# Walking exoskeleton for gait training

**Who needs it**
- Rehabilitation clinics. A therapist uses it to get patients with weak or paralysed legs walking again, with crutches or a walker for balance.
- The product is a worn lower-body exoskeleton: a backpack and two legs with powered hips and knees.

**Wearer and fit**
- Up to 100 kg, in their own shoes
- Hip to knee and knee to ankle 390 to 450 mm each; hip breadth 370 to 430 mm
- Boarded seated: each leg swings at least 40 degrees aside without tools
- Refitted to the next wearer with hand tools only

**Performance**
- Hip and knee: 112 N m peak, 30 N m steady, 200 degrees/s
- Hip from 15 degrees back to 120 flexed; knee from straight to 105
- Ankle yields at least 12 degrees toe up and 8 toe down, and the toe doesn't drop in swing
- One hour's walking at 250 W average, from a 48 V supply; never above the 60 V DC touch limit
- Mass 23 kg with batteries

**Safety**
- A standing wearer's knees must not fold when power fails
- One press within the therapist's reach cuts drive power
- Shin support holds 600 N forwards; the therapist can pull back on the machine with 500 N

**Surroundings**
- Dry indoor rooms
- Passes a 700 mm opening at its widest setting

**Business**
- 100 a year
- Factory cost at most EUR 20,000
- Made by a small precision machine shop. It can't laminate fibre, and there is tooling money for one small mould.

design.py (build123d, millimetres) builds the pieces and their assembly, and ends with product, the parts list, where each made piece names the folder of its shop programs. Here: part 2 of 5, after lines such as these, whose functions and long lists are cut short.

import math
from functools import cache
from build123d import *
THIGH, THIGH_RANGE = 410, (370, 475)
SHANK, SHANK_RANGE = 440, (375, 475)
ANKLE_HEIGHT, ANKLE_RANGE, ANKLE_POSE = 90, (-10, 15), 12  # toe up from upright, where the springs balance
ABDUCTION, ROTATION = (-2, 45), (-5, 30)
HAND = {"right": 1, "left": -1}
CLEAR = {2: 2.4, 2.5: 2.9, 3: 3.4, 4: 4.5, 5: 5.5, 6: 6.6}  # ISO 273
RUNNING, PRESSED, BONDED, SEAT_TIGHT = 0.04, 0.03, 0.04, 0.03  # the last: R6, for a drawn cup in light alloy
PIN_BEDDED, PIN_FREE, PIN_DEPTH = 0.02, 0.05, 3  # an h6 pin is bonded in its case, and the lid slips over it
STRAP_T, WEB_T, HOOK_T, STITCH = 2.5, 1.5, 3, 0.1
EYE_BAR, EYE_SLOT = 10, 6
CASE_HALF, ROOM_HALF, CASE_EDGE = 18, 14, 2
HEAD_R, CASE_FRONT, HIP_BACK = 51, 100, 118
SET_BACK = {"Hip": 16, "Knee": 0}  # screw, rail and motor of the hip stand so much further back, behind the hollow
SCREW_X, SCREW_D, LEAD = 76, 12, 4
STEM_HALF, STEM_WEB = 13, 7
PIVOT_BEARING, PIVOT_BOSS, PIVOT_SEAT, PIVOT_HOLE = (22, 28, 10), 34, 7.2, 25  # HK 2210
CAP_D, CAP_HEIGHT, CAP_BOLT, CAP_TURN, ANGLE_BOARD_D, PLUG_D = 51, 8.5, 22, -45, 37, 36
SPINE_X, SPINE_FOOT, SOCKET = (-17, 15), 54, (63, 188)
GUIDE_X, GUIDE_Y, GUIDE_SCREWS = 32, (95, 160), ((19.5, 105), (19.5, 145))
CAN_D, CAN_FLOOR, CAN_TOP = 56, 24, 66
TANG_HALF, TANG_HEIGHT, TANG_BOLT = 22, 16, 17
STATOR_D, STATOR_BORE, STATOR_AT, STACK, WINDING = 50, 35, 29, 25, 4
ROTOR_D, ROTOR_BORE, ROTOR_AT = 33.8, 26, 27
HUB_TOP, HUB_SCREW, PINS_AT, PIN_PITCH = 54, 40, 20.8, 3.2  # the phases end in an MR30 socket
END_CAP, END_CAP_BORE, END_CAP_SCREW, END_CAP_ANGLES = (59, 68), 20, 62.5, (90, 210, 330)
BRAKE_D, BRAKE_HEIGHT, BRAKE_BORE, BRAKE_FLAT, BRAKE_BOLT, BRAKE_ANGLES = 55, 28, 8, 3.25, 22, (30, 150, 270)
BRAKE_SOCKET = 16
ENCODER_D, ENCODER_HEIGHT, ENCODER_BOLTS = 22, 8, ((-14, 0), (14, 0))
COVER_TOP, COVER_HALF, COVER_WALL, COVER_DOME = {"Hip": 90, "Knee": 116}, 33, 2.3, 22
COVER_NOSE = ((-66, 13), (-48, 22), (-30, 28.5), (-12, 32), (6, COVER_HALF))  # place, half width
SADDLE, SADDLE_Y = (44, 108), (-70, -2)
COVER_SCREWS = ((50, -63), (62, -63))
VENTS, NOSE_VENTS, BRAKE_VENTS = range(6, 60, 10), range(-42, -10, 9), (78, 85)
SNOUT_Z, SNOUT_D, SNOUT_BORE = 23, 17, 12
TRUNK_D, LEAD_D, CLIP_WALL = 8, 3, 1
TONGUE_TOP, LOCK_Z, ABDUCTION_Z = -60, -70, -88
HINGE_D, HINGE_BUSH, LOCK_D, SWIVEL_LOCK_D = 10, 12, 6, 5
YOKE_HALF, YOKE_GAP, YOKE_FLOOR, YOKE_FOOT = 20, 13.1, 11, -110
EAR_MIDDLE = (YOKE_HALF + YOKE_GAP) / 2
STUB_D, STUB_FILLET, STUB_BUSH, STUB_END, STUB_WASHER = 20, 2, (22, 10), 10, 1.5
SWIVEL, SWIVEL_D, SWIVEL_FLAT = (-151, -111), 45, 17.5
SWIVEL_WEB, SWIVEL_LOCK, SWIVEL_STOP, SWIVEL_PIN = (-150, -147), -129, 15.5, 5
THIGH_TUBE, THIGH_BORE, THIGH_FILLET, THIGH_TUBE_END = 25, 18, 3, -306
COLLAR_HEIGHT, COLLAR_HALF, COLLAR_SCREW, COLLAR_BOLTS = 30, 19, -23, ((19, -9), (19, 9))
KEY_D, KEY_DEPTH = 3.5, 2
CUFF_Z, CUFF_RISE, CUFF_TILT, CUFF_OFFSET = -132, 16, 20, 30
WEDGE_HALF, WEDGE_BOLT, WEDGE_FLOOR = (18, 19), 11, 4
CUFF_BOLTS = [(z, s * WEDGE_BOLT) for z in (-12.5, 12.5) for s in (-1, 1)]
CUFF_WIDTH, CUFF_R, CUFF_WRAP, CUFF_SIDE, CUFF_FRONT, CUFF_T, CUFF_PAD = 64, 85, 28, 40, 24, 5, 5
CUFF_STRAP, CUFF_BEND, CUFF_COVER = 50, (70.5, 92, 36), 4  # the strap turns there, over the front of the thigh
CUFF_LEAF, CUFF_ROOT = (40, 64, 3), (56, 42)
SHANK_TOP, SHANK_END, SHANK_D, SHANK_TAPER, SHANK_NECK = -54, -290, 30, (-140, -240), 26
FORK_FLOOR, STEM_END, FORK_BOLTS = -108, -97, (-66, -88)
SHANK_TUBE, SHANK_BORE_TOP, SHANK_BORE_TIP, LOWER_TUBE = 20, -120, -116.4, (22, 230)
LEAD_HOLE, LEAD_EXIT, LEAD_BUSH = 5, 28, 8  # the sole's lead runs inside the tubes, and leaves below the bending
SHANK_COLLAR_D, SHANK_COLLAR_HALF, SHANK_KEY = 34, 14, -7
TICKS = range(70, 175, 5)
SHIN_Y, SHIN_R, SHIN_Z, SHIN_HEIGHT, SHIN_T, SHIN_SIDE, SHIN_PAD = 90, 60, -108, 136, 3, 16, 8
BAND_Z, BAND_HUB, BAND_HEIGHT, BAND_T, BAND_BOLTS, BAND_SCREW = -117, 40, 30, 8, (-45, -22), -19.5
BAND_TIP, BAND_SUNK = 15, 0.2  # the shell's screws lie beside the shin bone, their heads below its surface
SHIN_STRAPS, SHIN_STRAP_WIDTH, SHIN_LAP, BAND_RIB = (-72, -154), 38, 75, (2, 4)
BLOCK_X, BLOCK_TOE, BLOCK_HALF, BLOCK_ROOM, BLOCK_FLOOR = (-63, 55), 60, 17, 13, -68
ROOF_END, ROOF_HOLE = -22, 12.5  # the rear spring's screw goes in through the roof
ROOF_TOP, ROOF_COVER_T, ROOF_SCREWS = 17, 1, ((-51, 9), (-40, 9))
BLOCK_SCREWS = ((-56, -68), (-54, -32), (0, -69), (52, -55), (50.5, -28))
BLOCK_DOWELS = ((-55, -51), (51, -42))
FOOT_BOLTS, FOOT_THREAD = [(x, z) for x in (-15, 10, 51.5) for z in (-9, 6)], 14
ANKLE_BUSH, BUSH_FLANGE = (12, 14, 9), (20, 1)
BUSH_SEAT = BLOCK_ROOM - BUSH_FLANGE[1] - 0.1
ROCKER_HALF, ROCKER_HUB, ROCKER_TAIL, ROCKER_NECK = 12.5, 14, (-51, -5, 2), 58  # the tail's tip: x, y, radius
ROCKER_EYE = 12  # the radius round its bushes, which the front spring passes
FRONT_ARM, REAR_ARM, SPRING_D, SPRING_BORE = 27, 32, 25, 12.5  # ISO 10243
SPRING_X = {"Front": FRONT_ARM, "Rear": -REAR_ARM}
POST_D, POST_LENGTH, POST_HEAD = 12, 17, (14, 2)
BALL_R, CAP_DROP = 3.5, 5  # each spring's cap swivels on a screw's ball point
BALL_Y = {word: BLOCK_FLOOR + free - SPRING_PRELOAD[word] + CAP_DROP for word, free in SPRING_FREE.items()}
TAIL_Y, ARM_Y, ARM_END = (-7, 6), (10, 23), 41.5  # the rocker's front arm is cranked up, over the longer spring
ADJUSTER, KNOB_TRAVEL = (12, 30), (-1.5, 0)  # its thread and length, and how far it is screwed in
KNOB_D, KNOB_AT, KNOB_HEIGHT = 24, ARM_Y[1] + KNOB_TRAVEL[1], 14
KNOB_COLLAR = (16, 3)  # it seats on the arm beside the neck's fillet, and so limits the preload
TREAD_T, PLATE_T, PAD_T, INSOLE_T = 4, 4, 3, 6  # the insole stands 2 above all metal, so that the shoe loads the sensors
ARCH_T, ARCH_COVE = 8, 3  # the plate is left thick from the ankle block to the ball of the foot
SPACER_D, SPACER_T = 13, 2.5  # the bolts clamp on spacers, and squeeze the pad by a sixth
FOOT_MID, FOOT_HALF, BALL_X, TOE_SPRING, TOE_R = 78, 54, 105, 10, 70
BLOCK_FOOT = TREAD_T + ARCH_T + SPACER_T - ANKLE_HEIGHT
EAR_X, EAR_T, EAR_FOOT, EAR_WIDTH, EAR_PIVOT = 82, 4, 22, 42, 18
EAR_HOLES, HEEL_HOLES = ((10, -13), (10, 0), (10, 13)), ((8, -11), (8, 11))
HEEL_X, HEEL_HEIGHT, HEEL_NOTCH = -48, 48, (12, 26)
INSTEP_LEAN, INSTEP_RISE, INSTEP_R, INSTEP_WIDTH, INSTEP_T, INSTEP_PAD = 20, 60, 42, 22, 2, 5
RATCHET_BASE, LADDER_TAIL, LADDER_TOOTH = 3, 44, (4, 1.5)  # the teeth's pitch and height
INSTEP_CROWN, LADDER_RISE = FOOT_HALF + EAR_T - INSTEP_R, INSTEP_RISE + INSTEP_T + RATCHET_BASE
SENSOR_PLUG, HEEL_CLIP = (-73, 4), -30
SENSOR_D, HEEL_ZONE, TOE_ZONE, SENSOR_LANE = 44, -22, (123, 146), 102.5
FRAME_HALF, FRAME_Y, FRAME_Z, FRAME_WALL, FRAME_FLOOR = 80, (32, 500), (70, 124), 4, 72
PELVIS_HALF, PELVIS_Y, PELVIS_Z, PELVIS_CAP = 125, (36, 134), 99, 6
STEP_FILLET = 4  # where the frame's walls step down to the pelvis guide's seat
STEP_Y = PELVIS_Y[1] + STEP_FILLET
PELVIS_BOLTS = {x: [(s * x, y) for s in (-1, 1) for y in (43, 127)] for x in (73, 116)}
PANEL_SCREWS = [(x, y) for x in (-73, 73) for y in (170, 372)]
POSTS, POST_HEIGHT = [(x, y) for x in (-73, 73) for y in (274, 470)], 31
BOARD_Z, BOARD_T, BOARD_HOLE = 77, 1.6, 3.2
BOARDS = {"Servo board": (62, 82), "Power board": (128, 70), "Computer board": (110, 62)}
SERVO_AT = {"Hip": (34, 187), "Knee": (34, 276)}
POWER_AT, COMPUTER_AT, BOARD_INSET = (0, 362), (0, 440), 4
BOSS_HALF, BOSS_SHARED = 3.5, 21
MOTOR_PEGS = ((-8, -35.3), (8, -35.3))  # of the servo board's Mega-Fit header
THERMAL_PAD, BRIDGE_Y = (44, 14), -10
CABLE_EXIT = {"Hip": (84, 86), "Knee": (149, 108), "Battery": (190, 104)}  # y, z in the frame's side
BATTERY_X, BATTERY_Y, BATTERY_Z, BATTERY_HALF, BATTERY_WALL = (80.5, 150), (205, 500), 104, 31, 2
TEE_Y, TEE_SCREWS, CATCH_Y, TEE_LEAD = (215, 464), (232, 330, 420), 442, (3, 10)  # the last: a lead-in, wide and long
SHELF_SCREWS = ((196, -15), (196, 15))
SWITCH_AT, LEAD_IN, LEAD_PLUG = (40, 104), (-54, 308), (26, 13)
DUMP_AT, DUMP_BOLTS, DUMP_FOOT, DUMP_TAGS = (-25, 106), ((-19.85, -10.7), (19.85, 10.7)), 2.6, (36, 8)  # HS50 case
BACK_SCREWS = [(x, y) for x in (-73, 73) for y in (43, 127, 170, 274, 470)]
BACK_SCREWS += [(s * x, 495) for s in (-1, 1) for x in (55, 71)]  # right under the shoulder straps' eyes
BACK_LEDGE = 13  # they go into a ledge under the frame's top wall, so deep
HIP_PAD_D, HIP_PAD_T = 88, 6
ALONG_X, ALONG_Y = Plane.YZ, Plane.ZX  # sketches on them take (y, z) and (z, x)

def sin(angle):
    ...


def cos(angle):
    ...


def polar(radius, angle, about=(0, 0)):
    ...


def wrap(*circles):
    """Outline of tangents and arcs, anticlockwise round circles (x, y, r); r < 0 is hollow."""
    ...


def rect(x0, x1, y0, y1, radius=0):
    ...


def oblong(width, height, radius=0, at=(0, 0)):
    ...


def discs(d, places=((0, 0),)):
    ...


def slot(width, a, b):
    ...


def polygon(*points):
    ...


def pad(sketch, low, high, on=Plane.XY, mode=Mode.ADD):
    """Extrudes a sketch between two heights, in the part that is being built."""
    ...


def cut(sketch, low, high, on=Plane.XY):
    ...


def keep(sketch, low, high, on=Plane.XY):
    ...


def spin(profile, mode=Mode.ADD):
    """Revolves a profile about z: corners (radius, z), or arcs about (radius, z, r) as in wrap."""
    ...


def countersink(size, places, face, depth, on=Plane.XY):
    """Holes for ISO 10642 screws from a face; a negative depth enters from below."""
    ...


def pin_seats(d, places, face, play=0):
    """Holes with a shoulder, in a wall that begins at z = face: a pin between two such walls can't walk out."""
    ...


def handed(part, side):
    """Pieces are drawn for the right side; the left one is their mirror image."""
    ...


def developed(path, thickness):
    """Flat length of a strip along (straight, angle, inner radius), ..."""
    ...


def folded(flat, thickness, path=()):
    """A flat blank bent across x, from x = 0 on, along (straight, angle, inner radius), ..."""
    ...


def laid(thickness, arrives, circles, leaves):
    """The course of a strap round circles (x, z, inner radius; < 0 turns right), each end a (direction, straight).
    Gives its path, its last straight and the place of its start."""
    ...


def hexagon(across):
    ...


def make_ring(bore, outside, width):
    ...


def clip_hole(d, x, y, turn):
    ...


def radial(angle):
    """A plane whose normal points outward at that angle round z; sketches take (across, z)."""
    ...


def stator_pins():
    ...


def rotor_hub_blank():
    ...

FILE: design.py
def make_rotor_hub():
    with BuildPart() as hub:
        add(rotor_hub_blank())
        cut(discs(4, [(0, HUB_SCREW)]), 0, ROTOR_BORE, radial(90))
    return hub.part


def motor_cap_blank():
    r = (STATOR_D - RUNNING) / 2
    with BuildPart() as cap:
        spin([(END_CAP_BORE / 2, END_CAP[0]), (r - 0.5, END_CAP[0]), (r, END_CAP[0] + 0.5), (r, CAN_TOP), (CAN_D / 2, CAN_TOP),
              (CAN_D / 2, END_CAP[1] - 0.5), (CAN_D / 2 - 0.5, END_CAP[1]), (END_CAP_BORE / 2, END_CAP[1])])
    return cap.part


def brake_bolts():
    return [polar(BRAKE_BOLT, angle) for angle in BRAKE_ANGLES]


def make_motor_cap():
    with BuildPart() as cap:
        add(motor_cap_blank())
        cut(discs(3, brake_bolts()) + discs(2.5, ENCODER_BOLTS), *END_CAP)
        for angle in END_CAP_ANGLES:
            cut(discs(3, [(0, END_CAP_SCREW)]), STATOR_D / 2 - 8, STATOR_D / 2, radial(angle))
    return cap.part


def make_stator():
    with BuildPart() as stator:
        pad(discs(STATOR_D - BONDED) - discs(STATOR_BORE), STATOR_AT, STATOR_AT + STACK)
        chamfer(stator.edges().filter_by(GeomType.CIRCLE).sort_by(SortBy.RADIUS)[-2:], 0.4)
        pad(discs(STATOR_D - 3.2) - discs(STATOR_BORE + 2.6), STATOR_AT - WINDING, STATOR_AT + STACK + WINDING)
        pad(slot(5.4, *stator_pins()[::2]), TANG_HEIGHT, STATOR_AT - WINDING)
    return stator.part


def make_rotor():
    with BuildPart() as rotor:
        pad(discs(ROTOR_D) - discs(ROTOR_BORE), ROTOR_AT, ROTOR_AT + STACK + 4)
        chamfer(rotor.edges().filter_by(GeomType.CIRCLE), 0.4)
    return rotor.part


def make_brake():
    with BuildPart() as brake:
        pad(discs(BRAKE_D) - discs(BRAKE_BORE + 2), 0, BRAKE_HEIGHT)
        cut(discs(38), 2, 12)
        cut(discs(CLEAR[3], brake_bolts()), 0, BRAKE_HEIGHT)
        cut(discs(6, brake_bolts()), BRAKE_HEIGHT - 4, BRAKE_HEIGHT)
        cut(discs(2.5, ENCODER_BOLTS), BRAKE_HEIGHT - 6, BRAKE_HEIGHT)
        pad(oblong(6, 6, at=(0, BRAKE_SOCKET)), BRAKE_HEIGHT, BRAKE_HEIGHT + 5)
    return brake.part


def make_brake_disc():
    with BuildPart() as disc:
        pad(discs(37) - (discs(BRAKE_BORE) & rect(-5, 5, -5, BRAKE_FLAT)), 0, 9.6)
    return disc.part


def make_encoder():
    with BuildPart() as encoder:
        pad(discs(ENCODER_D) + oblong(9, 6, at=(0, 2 - ENCODER_D / 2)), 0, ENCODER_HEIGHT)
        pad(slot(7, *ENCODER_BOLTS) - discs(CLEAR[2.5], ENCODER_BOLTS), 0, 2)
        cut(discs(15), 0, ENCODER_HEIGHT - 1.5)
    return encoder.part


def angle_board_outline():
    return discs(ANGLE_BOARD_D) & oblong(ANGLE_BOARD_D - 2, 2 * ANGLE_BOARD_D)


def make_angle_board():
    with BuildPart() as board:
        pad(angle_board_outline(), 0, BOARD_T)
    return board.part


def make_pivot_cap():
    bolts = [(-CAP_BOLT, 0), (CAP_BOLT, 0)]
    with BuildPart() as cap:
        pad(discs(CAP_D), 0, CAP_HEIGHT)
        fillet(cap.edges().sort_by(Axis.Z)[-1], 4)
        cut(discs(ANGLE_BOARD_D + 0.3) & oblong(ANGLE_BOARD_D - 1.8, CAP_D), 0, BOARD_T)
        cut(discs(ANGLE_BOARD_D - 5), 0, CAP_HEIGHT - 1.5)
        way = polygon((-5, 0), (5, 0), (5, ANGLE_BOARD_D / 2), (9, CAP_D / 2 + 1), (-9, CAP_D / 2 + 1), (-5, ANGLE_BOARD_D / 2))
        cut(way + way.mirror(Plane.XZ), 0, CAP_HEIGHT - 1.5)  # the leads' ways flare toward the rim
        cut(discs(24) - discs(21) + discs(7), CAP_HEIGHT - 0.5, CAP_HEIGHT)
        cut(discs(CLEAR[2.5], bolts), 0, CAP_HEIGHT)
        for x, y in bolts:
            cut(slot(5.2, (x, y), (2 * x, y)), 4, CAP_HEIGHT)
    return cap.part


def make_pivot_plug():
    r = PIVOT_HOLE / 2 - 0.1
    with BuildPart() as plug:
        spin([(0, -0.7), (r, -0.7), (r, 0), (PLUG_D / 2, 0), (PLUG_D / 2 - 0.5, 1), (11, 1), (10.5, 0.5), (10, 1), (4, 1), (3.5, 0.3), (0, 0.3)])
    return plug.part


def cover_form(kind, wall):
    """The motor cover's bulb, or with a wall the room in it: an ogive nose, a barrel and a dome."""
    def section(y, half):
        return ALONG_Y.offset(y) * oblong(2 * (half - wall), 2 * (half - wall), 0.7 * half - wall, (0, SCREW_X))
    with BuildPart() as form:
        extrude(section(*COVER_NOSE[-1]), amount=COVER_TOP[kind] - wall - COVER_NOSE[-1][0], dir=(0, 1, 0))
        fillet(form.edges().group_by(Axis.Y)[-1], COVER_DOME - wall)
        loft([section(*row) for row in COVER_NOSE])
    return form.part


def cover_tie(kind):
    return SCREW_X + 16, COVER_TOP[kind] - 10


def cover_vents(kind, half):
    """Six along the motor, four in the nose (beside the cable's snout, on that half), and two short ones over the brake."""
    rows = [(y, -4, 24) for y in VENTS] + [(y, -6, 7) for y in BRAKE_VENTS if kind == "Knee"]
    rows += [(y, 11, 21) if half > 0 else (y, -4 - 2 * k, 6 + 2 * k) for k, y in enumerate(NOSE_VENTS)]
    return Sketch() + [slot(3, (SCREW_X + start, y), (SCREW_X + end, y)) for y, start, end in rows]


@cache
def cover_shell(kind):
    snout, cheek = [(SNOUT_Z, SCREW_X)], CASE_HALF + COVER_WALL
    with BuildPart() as room:
        add(cover_form(kind, COVER_WALL))
        cut(discs(9, [cover_tie(kind)]), -COVER_HALF, COVER_HALF)
    with BuildPart() as cover:
        add(cover_form(kind, 0))
        pad(rect(-cheek, cheek, *SADDLE, 2), *SADDLE_Y, ALONG_Y)
        pad(discs(SNOUT_D, snout), SADDLE_Y[0], 0, ALONG_Y)
        add(room.part, mode=Mode.SUBTRACT)
        cut(discs(SNOUT_BORE, snout), SADDLE_Y[0], 0, ALONG_Y)
        cut(rect(0, CASE_FRONT + 0.5, SADDLE_Y[0], TANG_HEIGHT + 0.5), -CASE_HALF, CASE_HALF)
        cut(rect(0, SADDLE[1] - COVER_WALL, SADDLE_Y[0] + 3, SADDLE_Y[1] - 3), -CASE_HALF, CASE_HALF)
        if kind == "Hip":
            cut(rect(0, SADDLE[1] + 1, SADDLE_Y[0], -41), -CASE_HALF, CASE_HALF)
            cut(rect(HIP_BACK - SET_BACK[kind] - 0.5, SADDLE[1] + 1, SADDLE_Y[0], -59), -COVER_HALF, COVER_HALF)
        for s in (-1, 1):
            cut(cover_vents(kind, s), s * 12, s * (COVER_HALF + 1))
        for d, start, end in ((2.3, -10, 0), (3.2, 0, 3), (6.2, 3, COVER_HALF)):
            cut(discs(d, [cover_tie(kind)]), -start, -end)
        cut(discs(CLEAR[3], COVER_SCREWS), -COVER_HALF, COVER_HALF)
    return cover.part


def make_cover(kind, half, side):
    """half: 1 lies on the lid and takes the cable in, -1 lies on the case."""
    with BuildPart() as cover:
        add(cover_shell(kind))
        keep(oblong(400, 400), 0, half * 40)
    return handed(cover.part, side)


def make_cable_guide(side):
    axis = (CASE_HALF + 7, GUIDE_X)
    with BuildPart() as guide:
        pad(slot(17, (0, GUIDE_X), axis), *GUIDE_Y, ALONG_Y)
        pad(rect(SPINE_X[1], GUIDE_X, *GUIDE_Y, 3), CASE_HALF, CASE_HALF + 7)
        for x, y in GUIDE_SCREWS:
            cut(slot(7, (0, y), (x, y)), CASE_HALF + 2.5, CASE_HALF + 7)
        cut(slot(13, (0, GUIDE_X), axis), *GUIDE_Y, ALONG_Y)
        cut(oblong(400, 400), -CASE_HALF, CASE_HALF)
        cut(discs(CLEAR[3], GUIDE_SCREWS), CASE_HALF, CASE_HALF + 3)
    return handed(guide.part, side)


# ---------------------------------------------------------------- thigh

def yoke_stub():
    r, end, foot, shoulder = (STUB_D - RUNNING) / 2, STUB_END / 2, SWIVEL_WEB[0] - 0.1, SWIVEL_WEB[1] + STUB_WASHER
    with BuildPart() as stub:
        spin([(0, foot), (end - 0.5, foot), (end, foot + 0.5), (end, shoulder), (r - 0.5, shoulder), (r, shoulder + 1),
              (r + STUB_FILLET, YOKE_FOOT - STUB_FILLET, -STUB_FILLET), (STEM_HALF - 0.5, YOKE_FOOT),
              (STEM_HALF - 0.5, YOKE_FOOT + 1), (0, YOKE_FOOT + 1)])
    return stub.part


def yoke_blank():
    """The fork, on the stock that its stub is turned from."""
    with BuildPart() as fork:
        pad(wrap((-STEM_HALF, YOKE_FOOT, 0), (STEM_HALF, YOKE_FOOT, 0), (0, ABDUCTION_Z, STEM_HALF),
                 (0, LOCK_Z, 7), (0, ABDUCTION_Z, STEM_HALF)), -YOKE_HALF, YOKE_HALF, ALONG_X)
        pad(oblong(2 * YOKE_HALF, 2 * STEM_HALF), SWIVEL_WEB[0] - 2, YOKE_FOOT)
        cut(oblong(2 * YOKE_GAP, 40), ABDUCTION_Z - YOKE_FLOOR, 0)
        cut(discs(HINGE_D, [(0, ABDUCTION_Z)]) + discs(LOCK_D, [(0, LOCK_Z)]), -YOKE_HALF, YOKE_HALF, ALONG_X)
    return fork.part


def make_yoke():
    with BuildPart() as yoke:
        add(yoke_blank())
        cut(oblong(50, 50), SWIVEL_WEB[0] - 2, YOKE_FOOT)
        add(yoke_stub())
        cut(discs(SWIVEL_LOCK_D, [(0, SWIVEL_LOCK)]), -STUB_D, STUB_D, ALONG_X)
        cut(discs(SWIVEL_PIN, [(SWIVEL_STOP, 0)]), YOKE_FOOT, YOKE_FOOT + 10)
        cut(discs(3, [(ABDUCTION_Z, EAR_MIDDLE)]), 0, STEM_HALF, ALONG_Y)  # for the hinge pin's set screw
        cut(discs(5), SWIVEL_WEB[0] - 1, SWIVEL_WEB[0] + 14)
    return yoke.part

def thigh_tube_blank():
    r, head, bore, seat, web = (THIGH_TUBE - RUNNING) / 2, SWIVEL_D / 2, THIGH_BORE / 2, STUB_BUSH[0] / 2, STUB_END / 2 + 0.25
    with BuildPart() as tube:
        spin([(bore, THIGH_TUBE_END), (r - 0.6, THIGH_TUBE_END), (r, THIGH_TUBE_END + 1),
              (r + THIGH_FILLET, SWIVEL[0] - THIGH_FILLET, -THIGH_FILLET), (head, SWIVEL[0]), (head, SWIVEL[1] - 1),
              (head - 1, SWIVEL[1]), (seat + 0.5, SWIVEL[1]), (seat, SWIVEL[1] - 0.5), (seat, SWIVEL_WEB[1]),
              (web, SWIVEL_WEB[1]), (web, SWIVEL_WEB[0]), (bore, SWIVEL_WEB[0])])
    return tube.part


def thigh_keyway():
    return [SOCKET[1] + COLLAR_HEIGHT / 2 - length for length in THIGH_RANGE]


def swivel_notches():
    """The yoke's stop pin swings in one of them, so one tube serves both legs."""
    corners = (SWIVEL_STOP, ROTATION[0]), (SWIVEL_D, ROTATION[0]), (SWIVEL_D, ROTATION[1]), (SWIVEL_STOP, ROTATION[1])
    notch = wrap(*((*polar(*corner), SWIVEL_PIN / 2) for corner in corners))
    return notch, notch.mirror(Plane.YZ)


def make_thigh_tube():
    with BuildPart() as tube:
        add(thigh_tube_blank())
        cut(oblong(50, 50) - oblong(50, 2 * SWIVEL_FLAT), *SWIVEL)
        for notch in swivel_notches():
            cut(notch, SWIVEL[1] - 5, SWIVEL[1])
        cut(discs(SWIVEL_LOCK_D, [(0, SWIVEL_LOCK)]), -SWIVEL_D, SWIVEL_D, ALONG_X)
        cut(discs(5, [(CUFF_Z + z, x) for z, x in CUFF_BOLTS]), SWIVEL_FLAT - 9, SWIVEL_D, ALONG_Y)
        cut(discs(4, [(SWIVEL_LOCK, 0)]), -SWIVEL_D, 0, ALONG_Y)
        cut(slot(KEY_D, *((z, 0) for z in thigh_keyway())), -THIGH_TUBE, KEY_DEPTH - THIGH_TUBE / 2, ALONG_Y)
    return tube.part


def make_lock_pin(d, grip):
    r = (d - RUNNING) / 2
    with BuildPart() as pin:
        spin([(0, -grip - 4), (r - 0.6, -grip - 4), (r, -grip - 3), (r, 0), (5, 0), (4, 5), (7, 7), (7, 9),
              (2.5, 9), (2.5, 11), (0, 11)])
    return pin.part


def make_thigh_collar(side):
    screw = [(COLLAR_HEIGHT / 2, COLLAR_SCREW)]
    with BuildPart() as collar:
        pad(wrap((19, 6 - COLLAR_HALF, 6), (19, COLLAR_HALF - 6, 6), (-2, 0, COLLAR_HALF), (-21, 15, -4),
                 (-28, 8, 3), (-28, -8, 3), (-21, -15, -4), (-2, 0, COLLAR_HALF)), 0, COLLAR_HEIGHT)
        cut(discs(THIGH_TUBE) + rect(-40, 0, -1, 1), 0, COLLAR_HEIGHT)
        cut(discs(THIGH_TUBE + 2), COLLAR_HEIGHT - THIGH_FILLET, COLLAR_HEIGHT)  # clears the tube's fillet
        cut(discs(CLEAR[4], COLLAR_BOLTS), 0, COLLAR_HEIGHT)
        cut(discs(7.5, COLLAR_BOLTS), COLLAR_HEIGHT - 5, COLLAR_HEIGHT)
        cut(discs(6, screw), 0, COLLAR_HALF, ALONG_Y)
        cut(discs(CLEAR[6], screw), -COLLAR_HALF, 0, ALONG_Y)
        cut(discs(11, screw), -COLLAR_HALF, -9, ALONG_Y)
        cut(discs(5, [(COLLAR_HEIGHT / 2, 0)]), -COLLAR_HALF, 0, ALONG_Y)
    return handed(collar.part, side)


def cuff_plane():
    """The thigh plate's outer face, from the swivel's axis: x forward, z inward and down."""
    return Plane((0, CUFF_OFFSET, 0), (1, 0, 0), (0, cos(CUFF_TILT), -sin(CUFF_TILT)))


def make_cuff_wedge():
    wide, half = WEDGE_HALF
    rise = half * sin(CUFF_TILT) / cos(CUFF_TILT)
    with BuildPart() as wedge:
        pad(polygon((SWIVEL_FLAT, -half), (CUFF_OFFSET - rise, -half), (CUFF_OFFSET + rise, half), (SWIVEL_FLAT, half)),
            -wide, wide, ALONG_X)
        cut(discs(CLEAR[5], CUFF_BOLTS), 0, 50, ALONG_Y)
        cut(discs(10, CUFF_BOLTS), SWIVEL_FLAT + WEDGE_FLOOR, 50, ALONG_Y)
        cut(discs(5, [(-WEDGE_BOLT, 0), (WEDGE_BOLT, 0)]), -20, 0, cuff_plane())
    return wedge.part


def thigh_plate_blank():
    """The metal ends outboard of the abdominal belt at every hip angle; pad, strap and cover go on over the thigh."""
    flat, thickness, path = strap_blank(CUFF_WIDTH, CUFF_T, ((WEDGE_HALF[0], CUFF_WRAP, CUFF_R),), CUFF_FRONT, 8, CUFF_SIDE)
    inset = EYE_BAR + EYE_SLOT / 2
    for x in (inset - CUFF_SIDE, developed(path, CUFF_T) + CUFF_FRONT - inset):  # for the strap
        flat -= oblong(EYE_SLOT, CUFF_STRAP + 2, 1, (x, 0))
    return flat, thickness, path


def make_thigh_plate(side):
    with BuildPart() as plate:
        add(folded(*thigh_plate_blank()))
        countersink(5, [(s * WEDGE_BOLT, HAND[side] * CUFF_RISE) for s in (-1, 1)], CUFF_T, CUFF_T)
    return plate.part


def strap_blank(width, thickness, path, end, radius=6, start=0):
    return rect(-start, developed(path, thickness) + end, -width / 2, width / 2, radius), thickness, path


def thigh_pad_blank():
    return strap_blank(CUFF_WIDTH + 4, CUFF_PAD, ((WEDGE_HALF[0], 14, CUFF_R - CUFF_PAD), (0, 42.5, 55)), 46, 6, 22)


def make_thigh_pad():
    return folded(*thigh_pad_blank())


def cuff_tip():
    return polar(CUFF_FRONT, CUFF_WRAP, polar(CUFF_R + CUFF_T / 2, CUFF_WRAP - 90, (WEDGE_HALF[0], CUFF_T + CUFF_R)))


def thigh_cover_course():
    """On the plate's outside, over its tip and the strap's turn there."""
    outside = CUFF_T + CUFF_R
    return laid(CUFF_COVER, (3, 2), [(WEDGE_HALF[0], outside, outside), (*cuff_tip(), 7)], (64, 56))


def thigh_cover_blank():
    """Its root is narrow, and passes the knee's motor."""
    flat, thickness, path = strap_blank(CUFF_WIDTH + 4, CUFF_COVER, *thigh_cover_course()[:2], 6, -CUFF_ROOT[0])
    return flat + oblong(CUFF_ROOT[0] + 10, CUFF_ROOT[1], 1.5, (CUFF_ROOT[0] / 2 + 5, 0)), thickness, path


def make_thigh_cover():
    return folded(*thigh_cover_blank())


def thigh_leaf_blank():
    """It stands up from the thigh pad, between the wearer and the hinge."""
    width, height, thickness = CUFF_LEAF
    return oblong(width, height, 16), thickness


def make_thigh_leaf():
    return folded(*thigh_leaf_blank())


def thigh_courses():
    """In the plate's frame: the strap goes from its eye round the thigh and through the plate's tip, and the tape
    holds its tail. It is drawn in to a girth of 520, and lets out to 720."""
    half, back, inner, tip, (*c, front) = CUFF_T / 2, 40, 50, cuff_tip(), CUFF_BEND
    a = -CUFF_SIDE - 4, CUFF_T + STRAP_T + back
    b, lap = (a[0] - back + inner, c[1] + front - inner), STRAP_T + HOOK_T
    circles = [(*a, back + STRAP_T + STITCH), (-CUFF_SIDE, half, half), (EYE_BAR - CUFF_SIDE, half, half),
               (*a, -back), (*b, -inner), (*c, -front), (*polar(-EYE_BAR, CUFF_WRAP, tip), half), (*tip, half),
               (*c, front + lap), (*b, inner + lap)]
    return laid(STRAP_T, (270, 10), circles, (270, 14)), laid(HOOK_T, (180, 5), [(*b, inner + STRAP_T)], (270, 8))


def thigh_strap_blank():
    return strap_blank(CUFF_STRAP, STRAP_T, *thigh_courses()[0][:2])


def make_thigh_strap():
    return folded(*thigh_strap_blank())


def hip_pad_blank():
    return discs(HIP_PAD_D), HIP_PAD_T


def make_hip_pad():
    return folded(*hip_pad_blank())


# ---------------------------------------------------------------- shank

def shank_tube_blank():
    r, neck, bore = (SHANK_D - RUNNING) / 2, (SHANK_NECK - RUNNING) / 2, SHANK_TUBE / 2
    with BuildPart() as tube:
        spin([(0, SHANK_BORE_TIP), (bore, SHANK_BORE_TOP), (bore, SHANK_END), (neck - 0.5, SHANK_END),
              (neck, SHANK_END + 0.5), (neck, SHANK_TAPER[1]), (r, SHANK_TAPER[0]), (r, SHANK_TOP - 2),
              (r - 2, SHANK_TOP), (0, SHANK_TOP)])
    return tube.part


def make_shank_tube():
    bolts = [(z, 0) for z in FORK_BOLTS]
    with BuildPart() as tube:
        add(shank_tube_blank())
        cut(rect(-STEM_WEB, STEM_WEB, FORK_FLOOR, 0, 4.5), -SHANK_D, SHANK_D, ALONG_X)
        cut(discs(LEAD_HOLE), SHANK_BORE_TOP, FORK_FLOOR)
        cut(discs(6, bolts), 0, SHANK_D, ALONG_Y)
        cut(discs(6.1, bolts), -SHANK_D, 0, ALONG_Y)
        cut(discs(11, bolts), -SHANK_D, -11, ALONG_Y)
        cut(discs(KEY_D, [(SHANK_END - SHANK_KEY, 0)]), 0, SHANK_D, ALONG_Y)  # the collar is pinned here
    return tube.part


def lower_tube_blank():
    r, (foot, top) = (SHANK_TUBE - RUNNING) / 2, LOWER_TUBE
    with BuildPart() as tube:
        spin([(6, foot), (r - 0.6, foot), (r, foot + 1), (r, top - 0.5), (r - 0.3, top),
              (r - 0.7, top), (6.2, top - 10), (6, top - 10)])  # a funnel gathers the sole's lead
    return tube.part


def shank_keyway():
    return [length + SHANK_END + SHANK_KEY for length in SHANK_RANGE]


def make_lower_tube():
    with BuildPart() as tube:
        add(lower_tube_blank())
        cut(slot(KEY_D, *((z, 0) for z in shank_keyway())), SHANK_TUBE / 2 - KEY_DEPTH, SHANK_TUBE, ALONG_Y)
        with BuildSketch(ALONG_Y.offset(0.3 - SHANK_TUBE / 2)):  # the length scale
            with Locations(*((z, 0) for z in TICKS)):
                Rectangle(1, SHANK_TUBE)
        extrude(amount=-1, mode=Mode.SUBTRACT)
        cut(discs(5, [(ROCKER_NECK - 18, 0)]), -SHANK_TUBE, SHANK_TUBE, ALONG_Y)
        cut(discs(LEAD_HOLE, [(0, LEAD_EXIT)]), -SHANK_TUBE, SHANK_TUBE, ALONG_X)
    return tube.part


def shank_collar_screws():
    return [(-SHANK_COLLAR_D / 2 - 2, s * SHANK_KEY) for s in (-1, 1)]


def make_shank_collar():
    """It grips the upper tube's end and the lower tube, with a clamp screw and a key screw for each."""
    half = SHANK_COLLAR_HALF
    with BuildPart() as collar:
        pad(wrap((0, 0, SHANK_COLLAR_D / 2), (-12, -17.5, -4), (-6, -23, 2), (6, -23, 2), (12, -17.5, -4)), -half, half)
        cut(discs(SHANK_TUBE) + rect(-1, 1, -30, 0), -half, half)
        cut(discs(SHANK_NECK), 0, half)
        cut(discs(4, shank_collar_screws()), 0, 20, ALONG_X)
        cut(discs(CLEAR[4], shank_collar_screws()), -20, 0, ALONG_X)
        cut(discs(7.5, shank_collar_screws()), -20, -7.5, ALONG_X)
        cut(discs(5, [(SHANK_KEY, 0), (-SHANK_KEY, 0)]), 0, SHANK_COLLAR_D, ALONG_Y)
    return collar.part


def shin_band_outline(rib=0):
    inner = SHIN_R + SHIN_T
    tip = polar(inner + (BAND_T + rib) / 2 + 0.2, BAND_TIP, (0, SHIN_Y))
    return wrap((0, 0, BAND_HUB / 2), (-7, BAND_SCREW - 2, 4), (6 + rib, BAND_SCREW - 2, 4), (0, SHIN_Y, inner + BAND_T + rib),
                (*tip, (BAND_T + rib) / 2), (0, SHIN_Y, -inner), (-8, 20, 7))


def make_shin_band(side):
    half, screws = BAND_HEIGHT / 2, [(BAND_SCREW, s * 8) for s in (-1, 1)]
    with BuildPart() as band:
        pad(shin_band_outline(), -half, half)
        pad(shin_band_outline(BAND_RIB[0]), half - BAND_RIB[1], half)
        cut(discs(SHANK_D) + rect(-1, 1, -40, 0), -half, half)
        cut(discs(5, screws), -30, 0, ALONG_X)
        cut(discs(CLEAR[5], screws), 0, 30, ALONG_X)
        cut(discs(9.5, screws), 7, 30, ALONG_X)
        for angle in BAND_BOLTS:
            cut(discs(4), SHIN_R, 2 * SHIN_R, Plane(Pos(0, SHIN_Y) * radial(angle).location))
    return handed(band.part, side)


def shin_shell_blank():
    return strap_blank(SHIN_HEIGHT, SHIN_T, ((0, 180, SHIN_R),), SHIN_SIDE, 14, SHIN_SIDE)


def shin_hoop(radius):
    """Where a strip begins that goes round the shin's front from its outer side."""
    return Plane((0, SHIN_Y - radius, 0), (1, 0, 0), (0, 1, 0)).location


def shin_bolt(angle):
    """In the shell's own frame: z points out along a screw to the band."""
    on_shank = Pos(0, SHIN_Y, BAND_Z - SHIN_Z) * radial(angle).location
    return Plane(shin_hoop(SHIN_R + SHIN_T).inverse() * on_shank)


def make_shin_shell(side):
    with BuildPart() as shell:
        add(folded(*shin_shell_blank()))
        for angle in BAND_BOLTS:
            countersink(4, [(0, 0)], SHIN_R + BAND_SUNK, -SHIN_T - 1, shin_bolt(angle))
    return shell.part if side == "right" else mirror(shell.part, Plane.XZ)


def shin_pad_blank():
    return strap_blank(SHIN_HEIGHT + 10, SHIN_PAD, ((0, 180, SHIN_R - HOOK_T - SHIN_PAD),), SHIN_SIDE + 4, 16, SHIN_SIDE + 4)


def make_shin_pad():
    return folded(*shin_pad_blank())


def shin_strap_blank():
    """From the tape on the shell's outer side, round the calf, to the tape on its inner side."""
    r = SHIN_R + SHIN_T + HOOK_T
    return strap_blank(SHIN_STRAP_WIDTH, STRAP_T, ((0, SHIN_LAP, r), (SHIN_SIDE, 180, r), (SHIN_SIDE, SHIN_LAP, r)), 8, 6, 8)


def make_shin_strap():
    return folded(*shin_strap_blank())


# ---------------------------------------------------------------- ankle and foot

def ankle_outline():
    back, front = BLOCK_X
    return wrap((back + 4, BLOCK_FOOT + 4, 4), (BLOCK_TOE - 3, BLOCK_FOOT + 3, 3), (front - 5, -20, 5), (30, 6, -6),
                (0, 0, 24), (-21, ROOF_TOP + 6, -6), (back + 8, ROOF_TOP - 8, 8))


def swung(point, angle):
    """A point of the rocker, in the block's frame, with the toe up by that angle."""
    return polar(point[0], -angle, polar(point[1], 90 - angle))


def ankle_stops():
    """The heights of the ledge and the roof that the rocker's tail meets."""
    return [swung(ROCKER_TAIL, angle)[1] + s * ROCKER_TAIL[2] for angle, s in zip(ANKLE_RANGE, (-1, 1))]


def ankle_room():
    (ledge, roof), wall, back = ankle_stops(), REAR_ARM + SPRING_D / 2 + 2.5, ROCKER_TAIL[0] - 2
    floor = (5.9, BLOCK_FLOOR + 3.1, 3.1), (wall - 3, BLOCK_FLOOR + 3, 3)
    return wrap(*((-x, y, r) for x, y, r in reversed(floor)), (*BLOCK_SCREWS[2], -4), *floor, (wall, -20, 0), (70, -20, 0), (70, 40, 0),
                (ROOF_END, 40, 0), (ROOF_END, roof, 0), (back, roof - 4, 4), (back, ledge + 4, 4), (-wall, ledge, 0))


@cache
def ankle_skin():
    with BuildPart() as skin:
        pad(ankle_outline(), -BLOCK_HALF, BLOCK_HALF)
        fillet(skin.edges().filter_by(Plane.XY), CASE_EDGE)
    return skin.part


def make_ankle_block(side):
    posts = [(0, x) for x in SPRING_X.values()]
    with BuildPart() as block:
        add(ankle_skin())
        cut(oblong(300, 300), BLOCK_ROOM, BLOCK_HALF)
        cut(ankle_room(), -BLOCK_ROOM, BLOCK_HALF)
        pin_seats(ANKLE_BUSH[0], [(0, 0)], -BLOCK_ROOM)
        cut(discs(3, BLOCK_SCREWS), BLOCK_ROOM - 9, BLOCK_ROOM)
        cut(discs(4, BLOCK_DOWELS), -BLOCK_HALF, BLOCK_ROOM)
        cut(discs(ROOF_HOLE, [(0, 2 - REAR_ARM)]) + discs(2.5, [(z, x) for x, z in ROOF_SCREWS]), 0, ROOF_TOP, ALONG_Y)
        cut(discs(6, [(z, x) for x, z in FOOT_BOLTS]), BLOCK_FOOT, BLOCK_FOOT + FOOT_THREAD, ALONG_Y)
        cut(discs(POST_D, posts), BLOCK_FOOT, BLOCK_FLOOR, ALONG_Y)
        cut(discs(POST_HEAD[0] + 0.5, posts), BLOCK_FOOT, BLOCK_FOOT + POST_HEAD[1], ALONG_Y)
        cut(clip_hole(LEAD_D, HEEL_CLIP, 0, 270), BLOCK_X[0], BLOCK_X[0] + 6, ALONG_X)
    return handed(block.part, side)


def make_ankle_lid(side):
    with BuildPart() as lid:
        add(ankle_skin())
        cut(oblong(300, 300), -BLOCK_HALF, BLOCK_ROOM)
        pin_seats(ANKLE_BUSH[0], [(0, 0)], BLOCK_ROOM)
        cut(discs(4 + PIN_FREE, BLOCK_DOWELS), BLOCK_ROOM, BLOCK_HALF)
        countersink(3, BLOCK_SCREWS, BLOCK_HALF, BLOCK_HALF - BLOCK_ROOM)
    return handed(lid.part, side)


def ankle_cover_blank():
    """It shuts the hole in the block's roof."""
    holes = discs(CLEAR[2.5], [(x, -z) for x, z in ROOF_SCREWS])
    return rect(BLOCK_X[0] + 8, ROOF_END - 1, -BLOCK_ROOM, BLOCK_ROOM, 2) - holes, ROOF_COVER_T


def make_ankle_cover():
    with BuildPart() as cover:
        pad(ankle_cover_blank()[0], -ROOF_COVER_T / 2, ROOF_COVER_T / 2)
    return cover.part


def make_rocker():
    (low, high), nape = ARM_Y, -ROCKER_HUB - 6
    slope = (ankle_stops()[1] + 6 + nape * sin(ANKLE_RANGE[1])) / cos(ANKLE_RANGE[1])  # the tail meets the roof with its whole top
    with BuildPart() as rocker:
        pad(wrap(ROCKER_TAIL, (-14.5, TAIL_Y[0] - 4, -4), (0, 0, ROCKER_EYE), (ROCKER_EYE + 5, low - 5, -5),
                 (ARM_END, low + 2, 2), (ARM_END, high - 2, 2), (ROCKER_HUB + 5, high + 5, -5),
                 (ROCKER_HUB - 2, ROCKER_NECK - 2, 2), (2 - ROCKER_HUB, ROCKER_NECK - 2, 2),
                 (nape, slope, -6)), -ROCKER_HALF, ROCKER_HALF)
        cut(discs(ANKLE_BUSH[1]) + discs(5, [(0, ROCKER_NECK - 18)]), -ROCKER_HALF, ROCKER_HALF)
        for s in (-1, 1):
            cut(discs(BUSH_FLANGE[0] + 1), s * BUSH_SEAT, s * ROCKER_HALF)
        cut(discs(SHANK_TUBE), LOWER_TUBE[0], ROCKER_NECK, ALONG_Y)
        cut(discs(LEAD_HOLE, [(LEAD_EXIT, 0)]), -SHANK_TUBE, 0, ALONG_X)
        cut(discs(10, [(0, -REAR_ARM)]), *TAIL_Y, ALONG_Y)
        cut(discs(ADJUSTER[0], [(0, FRONT_ARM)]), low, high, ALONG_Y)
    return rocker.part


def make_ankle_bush():  # z from the flange's underside
    (bore, outside, length), (flange, wall), lead = ANKLE_BUSH, BUSH_FLANGE, 0.6
    with BuildPart() as bush:
        pad(discs(outside), wall - length, wall)
        chamfer(bush.edges().filter_by(GeomType.CIRCLE).sort_by(Axis.Z)[0], lead, lead * sin(20) / cos(20),
                reference=bush.faces().filter_by(GeomType.CYLINDER)[0])
        pad(discs(flange), 0, wall)
        cut(discs(bore), -length, length)
        fillet(bush.edges().filter_by(GeomType.CIRCLE).group_by(Axis.Z)[-1].sort_by(SortBy.RADIUS)[0], 0.9 * wall)  # the bend
        cut(oblong(0.1 + 0.008 * outside, flange, at=(0, -flange / 2)), -length, length)  # the joint
    return bush.part


def spring_top(word):
    return polar(CAP_DROP, 270, swung((SPRING_X[word], BALL_Y[word]), ANKLE_POSE))


def make_die_spring(word):  # the room that its flat wire fills
    x, y = spring_top(word)
    reach = Vector(x - SPRING_X[word], 0, y - BLOCK_FLOOR)
    with BuildPart() as spring:
        extrude(discs(SPRING_D - 1) - discs(SPRING_BORE), amount=reach.length, dir=reach)
    return spring.part


def make_spring_cap():  # z from the face that the spring bears on
    r, rim, apex = SPRING_BORE / 2 - 0.5, SPRING_D / 2 - 0.5, CAP_DROP - BALL_R / sin(45)
    with BuildPart() as cap:
        spin([(0, -8), (r - 1, -8), (r, -6), (r + 0.6, -0.6, -0.6), (rim, 0), (rim, 1.5), (5, 3), (3 - apex, 3), (0, apex)])
    return cap.part


def make_ball_point_screw(d, length):  # z from the ball's centre
    r, top = d / 2, length - BALL_R
    with BuildPart() as screw:
        spin([(0, 0), (4, 0), (r, r - 4), (r, top - 0.8), (r - 0.8, top), (0, top)])
        Sphere(BALL_R)
        cut(hexagon(r), top - 4, top)
    return screw.part


def make_spring_post():
    r, (head, height) = (POST_D + PRESSED) / 2, POST_HEAD
    with BuildPart() as post:
        spin([(0, 0), (head / 2, 0), (head / 2, height), (r, height), (r, POST_LENGTH - 4), (r - 1.5, POST_LENGTH), (0, POST_LENGTH)])
    return post.part


def make_ankle_knob():
    with BuildPart() as knob:
        pad(discs(KNOB_D) - discs(16, [polar(17, angle) for angle in (90, 210, 330)]), 0, KNOB_HEIGHT)
        cut(discs(2 * KNOB_D) - discs(KNOB_COLLAR[0]), 0, KNOB_COLLAR[1])
        cut(discs(ADJUSTER[0]), 0, KNOB_HEIGHT)
        cut(discs(14), 9, KNOB_HEIGHT)
    return knob.part


def sole_outline(inset=0):
    """The shoe's outline, anticlockwise from the outer ball to the heel."""
    return [(x, FOOT_MID + y, r - inset) for x, y, r in
            ((95, 50 - FOOT_HALF, 50), (135, 50 - FOOT_HALF, 50), (168, 1, 47), (135, FOOT_HALF - 50, 50), (60, FOOT_HALF - 50, 50), (-33, 0, 42))]


def plate_outline():
    return wrap(*sole_outline()[1:], (-78, 28, -8), (-80, 12, 6), (-80, 6 - BLOCK_HALF, 6),
                (BLOCK_TOE - 3, 6 - BLOCK_HALF, 6), (98, FOOT_MID - FOOT_HALF - 20, -20))


def arch_outline(grow=0):
    """The thick part of the plate: under the ankle block, across the arch, and forward between the binding ears."""
    circles = ((BLOCK_X[0] + 5, -30, 6), (92, -22, 6), (67.5, 24, -10), (67.5, 43.5, -10), (86, 63.5, 10),
               (86, 86, 10), (34, 76, 20), (-24, 39, -20), (BLOCK_X[0] + 5, 13, 6))
    return wrap(*((x, y, r + grow) for x, y, r in circles))


def ear_places():
    """Binding ears and heel stop: each frame's x points out to its upright leg."""
    reach = FOOT_HALF - EAR_FOOT - EAR_T
    return (Pos(EAR_X, FOOT_MID - reach, PLATE_T) * Rot(0, 0, -90), Pos(EAR_X, FOOT_MID + reach, PLATE_T) * Rot(0, 0, 90),
            Pos(HEEL_X, FOOT_MID, PLATE_T) * Rot(0, 0, 180))


def ear_holes():
    return [tuple((place * Pos(hole)).position)[:2] for place, holes in zip(ear_places(), (EAR_HOLES, EAR_HOLES, HEEL_HOLES))
            for hole in holes]


def sided(flat, side):
    return flat if side == "right" else flat.mirror(Plane.XZ)


def foot_bolts(side):
    return [(x, -z * HAND[side]) for x, z in FOOT_BOLTS]


def footplate_blank(side, thickness=ARCH_T):
    return sided(plate_outline(), side), thickness, ((BALL_X, TOE_SPRING, TOE_R + PLATE_T - thickness),)


def make_footplate(side):
    with BuildPart() as arch:
        pad(sided(arch_outline(ARCH_COVE + 1), side), 0, PLATE_T)
        pad(sided(arch_outline(), side), PLATE_T, ARCH_T)
        fillet(arch.faces().filter_by(Plane.XY).sort_by(Axis.Z)[1].inner_wires()[0].edges(), ARCH_COVE)
        keep(sided(plate_outline(), side), 0, ARCH_T)
    with BuildPart() as plate:
        add(folded(*footplate_blank(side, PLATE_T)))
        add(arch.part)
        cut(sided(discs(5, ear_holes()), side), 0, PLATE_T)
        cut(discs(CLEAR[6], foot_bolts(side)), 0, ARCH_T)
    return plate.part


def tread_blank(side):
    flat = sided(plate_outline() - discs(12, foot_bolts("right")), side)
    return flat, TREAD_T, ((BALL_X, TOE_SPRING, TOE_R + PLATE_T),)


def make_tread(side):
    return folded(*tread_blank(side))


def insole_blank(side):
    flat = wrap(*sole_outline(2)) - arch_outline(ARCH_COVE + 0.3) - rect(50, EAR_X, 0, FOOT_MID)
    for place in ear_places():
        flat -= Pos(0, 0, -PLATE_T) * place * rect(-0.3, 50, -EAR_WIDTH / 2 - 1, EAR_WIDTH / 2 + 1, 3)
    return sided(flat, side), INSOLE_T, ((BALL_X, TOE_SPRING, TOE_R - INSOLE_T),)


def make_insole(side):
    return folded(*insole_blank(side))


def ankle_pad_blank():
    bolts = foot_bolts("right")
    windows = [slot(SPACER_D + 0.4, *pair) for pair in zip(bolts[::2], bolts[1::2])]
    return rect(BLOCK_X[0], BLOCK_TOE + 1, -BLOCK_HALF, BLOCK_HALF + 1, 4) - windows, PAD_T


def make_ankle_pad():
    with BuildPart() as rubber:
        pad(ankle_pad_blank()[0], -PAD_T / 2, PAD_T / 2)
    return rubber.part


def make_foot_spacer():
    return make_ring(6.2, SPACER_D, SPACER_T)


def make_sole_sensor(side):  # a film with a zone under the heel and one under the ball, and its socket
    heel, ball, toe = ((x, FOOT_MID) for x in (HEEL_ZONE, *TOE_ZONE))
    tail = SENSOR_PLUG, (SENSOR_PLUG[0], 14), (-62, 32), heel, (5, SENSOR_LANE), (BALL_X - 8, SENSOR_LANE), ball
    flat = discs(SENSOR_D, [heel]) + slot(SENSOR_D, ball, toe) + [slot(5, a, b) for a, b in zip(tail, tail[1:])]
    with BuildPart() as film:
        add(folded(flat, 0.2, ((BALL_X, TOE_SPRING, TOE_R - 0.2),)))
        pad(oblong(8, 8, at=SENSOR_PLUG), 0, 6)
    return handed(film.part, side)


def bracket_blank(height):
    path = ((EAR_FOOT, 90, EAR_T),)
    flat = rect(0, developed(path, EAR_T) + height - 2 * EAR_T, -EAR_WIDTH / 2, EAR_WIDTH / 2, 8)
    return flat, EAR_T, path


def bracket(blank, holes):
    with BuildPart() as angle:
        add(folded(*blank))
        countersink(5, holes, EAR_T, EAR_T)
    return angle.part


def binding_ear_blank():
    flat, thickness, path = bracket_blank(EAR_PIVOT + 9)
    return flat - discs(CLEAR[4], [(developed(path, EAR_T) + EAR_PIVOT - 2 * EAR_T, 0)]), thickness, path


def make_binding_ear():
    return bracket(binding_ear_blank(), EAR_HOLES)


def heel_stop_blank():
    """A notch parts its upright into two tabs."""
    flat, thickness, path = bracket_blank(HEEL_HEIGHT)
    (width, depth), top = HEEL_NOTCH, developed(path, EAR_T) + HEEL_HEIGHT - 2 * EAR_T
    return flat - slot(width, (top - depth + width / 2, 0), (top, 0)), thickness, path


def make_heel_stop():
    return bracket(heel_stop_blank(), HEEL_HOLES)


def instep_strap_blank():
    """It carries the ratchet buckle, on a screw at the crown."""
    flat, thickness, path = strap_blank(INSTEP_WIDTH, INSTEP_T, ((INSTEP_RISE, 90, INSTEP_R),), INSTEP_CROWN + 12, 5, 9)
    return flat - discs(CLEAR[4], [(0, 0), (developed(path, INSTEP_T) + INSTEP_CROWN, 0)]), thickness, path


def make_instep_strap():
    return folded(*instep_strap_blank())

def make_ladder_strap():
    (pitch, height), half, crown = LADDER_TOOTH, INSTEP_WIDTH / 2 - 2, INSTEP_R + INSTEP_T
    flat, thickness, path = strap_blank(INSTEP_WIDTH, INSTEP_T, ((LADDER_RISE, 90, INSTEP_R),), INSTEP_CROWN + LADDER_TAIL, 5, 9)
    tooth = polygon((0, crown - 0.5), (pitch - 0.5, crown - 0.5), (0.5, crown + height), (0, crown + height))
    places = [Rot(0, 0, math.degrees(k * pitch / crown)) for k in range(1, 10)]
    places += [Pos(x, 0) for x in range(0, INSTEP_CROWN + LADDER_TAIL - 2 * pitch, pitch)]
    with BuildPart() as ladder:
        add(folded(flat - discs(CLEAR[4]), thickness, path))
        pad(Sketch() + [Pos(crown, LADDER_RISE) * place * tooth for place in places], -half, half, ALONG_Y)
    return ladder.part


def instep_pad_blank():
    path = ((INSTEP_RISE, 60, INSTEP_R - INSTEP_PAD),)
    end = developed(path, INSTEP_PAD)
    flat = wrap((30, -10, 8), (INSTEP_RISE - 4, -12, 20), (end + 1, -25, 7), (end + 1, 25, 7), (INSTEP_RISE - 4, 12, 20), (30, 10, 8))
    return flat, INSTEP_PAD, path


def make_instep_pad():
    return folded(*instep_pad_blank())


def make_ratchet_buckle():  # its lever and its pawl, which stands behind a tooth, are drawn as one with the frame
    half, web = INSTEP_WIDTH / 2, INSTEP_T + RATCHET_BASE + INSTEP_T
    with BuildPart() as buckle:
        pad(oblong(INSTEP_WIDTH + 5, 26, 2), 0, 16)
        cut(oblong(INSTEP_WIDTH, 30), 0, INSTEP_T)
        cut(oblong(INSTEP_WIDTH, 30), INSTEP_T + RATCHET_BASE, 16)
        cut(discs(4), 0, web)
        pad(wrap((-6, 13, 4), (20, 18, 1.5)) + polygon((-0.8, web), (0, web), (0, 13), (-4, 13)), -half, half, ALONG_X)
    return buckle.part


# ---------------------------------------------------------------- torso

def board_holes(name, at=(0, 0)):
    width, height = BOARDS[name]
    return [(at[0] + s * (width / 2 - BOARD_INSET), at[1] + t * (height / 2 - BOARD_INSET)) for s in (-1, 1) for t in (-1, 1)]


def servo_places():
    return [(s * x, y) for x, y in SERVO_AT.values() for s in (1, -1)]


def board_screws():
    return [hole for name, places in (("Servo board", servo_places()), ("Power board", [POWER_AT]), ("Computer board", [COMPUTER_AT]))
            for at in places for hole in board_holes(name, at)]


def board_bosses():
    """Neighbouring screws share a boss."""
    with BuildSketch() as bosses:
        for place in board_screws():
            xs, ys = zip(*(other for other in board_screws() if math.dist(place, other) < BOSS_SHARED))
            add(rect(min(xs) - BOSS_HALF, max(xs) + BOSS_HALF, min(ys) - BOSS_HALF, max(ys) + BOSS_HALF, 3))
    return bosses.sketch


def make_board(name):
    with BuildPart() as board:
        pad(oblong(*BOARDS[name]) - discs(BOARD_HOLE, board_holes(name)), 0, BOARD_T)
        if name == "Servo board":
            cut(discs(3, MOTOR_PEGS), 0, BOARD_T)
    return board.part


def make_thermal_pad():
    with BuildPart() as filler:
        pad(oblong(*THERMAL_PAD), -0.5, BOARD_Z - FRAME_FLOOR + 0.5)  # squeezed by a sixth
    return filler.part


def frame_room(over_ledge):
    """The frame's pocket, with a boss in the wall at each screw."""
    wall, (foot, top) = FRAME_HALF - FRAME_WALL, FRAME_Y
    right = [(60, foot + FRAME_WALL + 7, 7), (73, 44, -6), (wall - 7, 57, 7)]
    for y in sorted({y for _, y in (*PANEL_SCREWS, *POSTS)} | {PELVIS_BOLTS[73][1][1]}):
        right += [(wall - 7, y - 13, 7), (73, y, -6), (wall - 7, y + 13, 7)]
    if over_ledge:
        right.append((wall - 7, top - FRAME_WALL - 7, 7))
    return wrap(*right, *((-x, y, r) for x, y, r in reversed(right)))


def make_frame():
    front, back = FRAME_Z
    with BuildPart() as frame:
        pad(rect(-FRAME_HALF, FRAME_HALF, *FRAME_Y, 8), front, back)
        cut(frame_room(False), FRAME_FLOOR, back)
        cut(frame_room(True), front + BACK_LEDGE, back)
        cut(rect(0, STEP_Y, PELVIS_Z, back + 2 * STEP_FILLET, STEP_FILLET), -PELVIS_HALF, PELVIS_HALF, ALONG_X)
        pad(board_bosses(), FRAME_FLOOR, BOARD_Z)
        cut(discs(3, board_screws()), front, BOARD_Z)
        cut(discs(5, PELVIS_BOLTS[73]), PELVIS_Z - 13, PELVIS_Z)
        cut(discs(4, PANEL_SCREWS), back - 11, back)
        cut(discs(6, POSTS), back - 17, back)
        cut(discs(5, BACK_SCREWS), front, front + BACK_LEDGE)
        side = FRAME_HALF - FRAME_WALL
        for s in (-1, 1):
            cut(discs(14, CABLE_EXIT.values()), s * side, s * FRAME_HALF, ALONG_X)
            cut(discs(4, [(y, BATTERY_Z) for y in TEE_SCREWS] + [(y, BATTERY_Z + z) for y, z in SHELF_SCREWS]),
                s * side, s * FRAME_HALF, ALONG_X)
        cut(discs(16.5, [SWITCH_AT[::-1]]), FRAME_Y[1] - FRAME_WALL, FRAME_Y[1], ALONG_Y)
        cut(discs(3, DUMP_BOLTS), -FRAME_WALL, 0, dump_seat())
    return frame.part


def make_power_switch():
    with BuildPart() as switch:
        spin([(0, -24), (7, -24), (7, -14), (8, -14), (8, 0), (9.5, 0), (9, 2), (6, 2), (6, 3), (0, 3)])
    return switch.part


def dump_seat():
    """The dump resistor hangs under the frame's top wall, which takes its heat."""
    return Plane((DUMP_AT[0], FRAME_Y[1] - FRAME_WALL, DUMP_AT[1]), (1, 0, 0), (0, -1, 0))


def make_dump_resistor():
    with BuildPart() as resistor:
        pad(oblong(49.1, 14.2), 0, 14.8)
        fillet(resistor.edges().filter_by(Axis.X).group_by(Axis.Z)[-1], 4)
        for x, y in DUMP_BOLTS:
            pad(oblong(9, 8.2, at=(x, y)) - discs(3.2, [(x, y)]), 0, DUMP_FOOT)
        pad(discs(2.4, [(0, DUMP_TAGS[1])]), -DUMP_TAGS[0], DUMP_TAGS[0], ALONG_X)
    return resistor.part


def make_lead_socket():
    with BuildPart() as socket:
        spin([(0, -8), (4, -8), (4, 0), (5.5, 0), (5.5, 2), (4, 2), (4, 4), (0, 4)])
    return socket.part


def make_lead_plug():
    with BuildPart() as body:
        spin([(4, 2), (5.5, 2), (5.5, LEAD_PLUG[1] + 4), (4.5, LEAD_PLUG[1] + 5), (0, LEAD_PLUG[1] + 5), (0, 4), (4, 4)])
        pad(discs(7.5, [(0, LEAD_PLUG[1])]), -LEAD_PLUG[0], 0, ALONG_X)
    return body.part
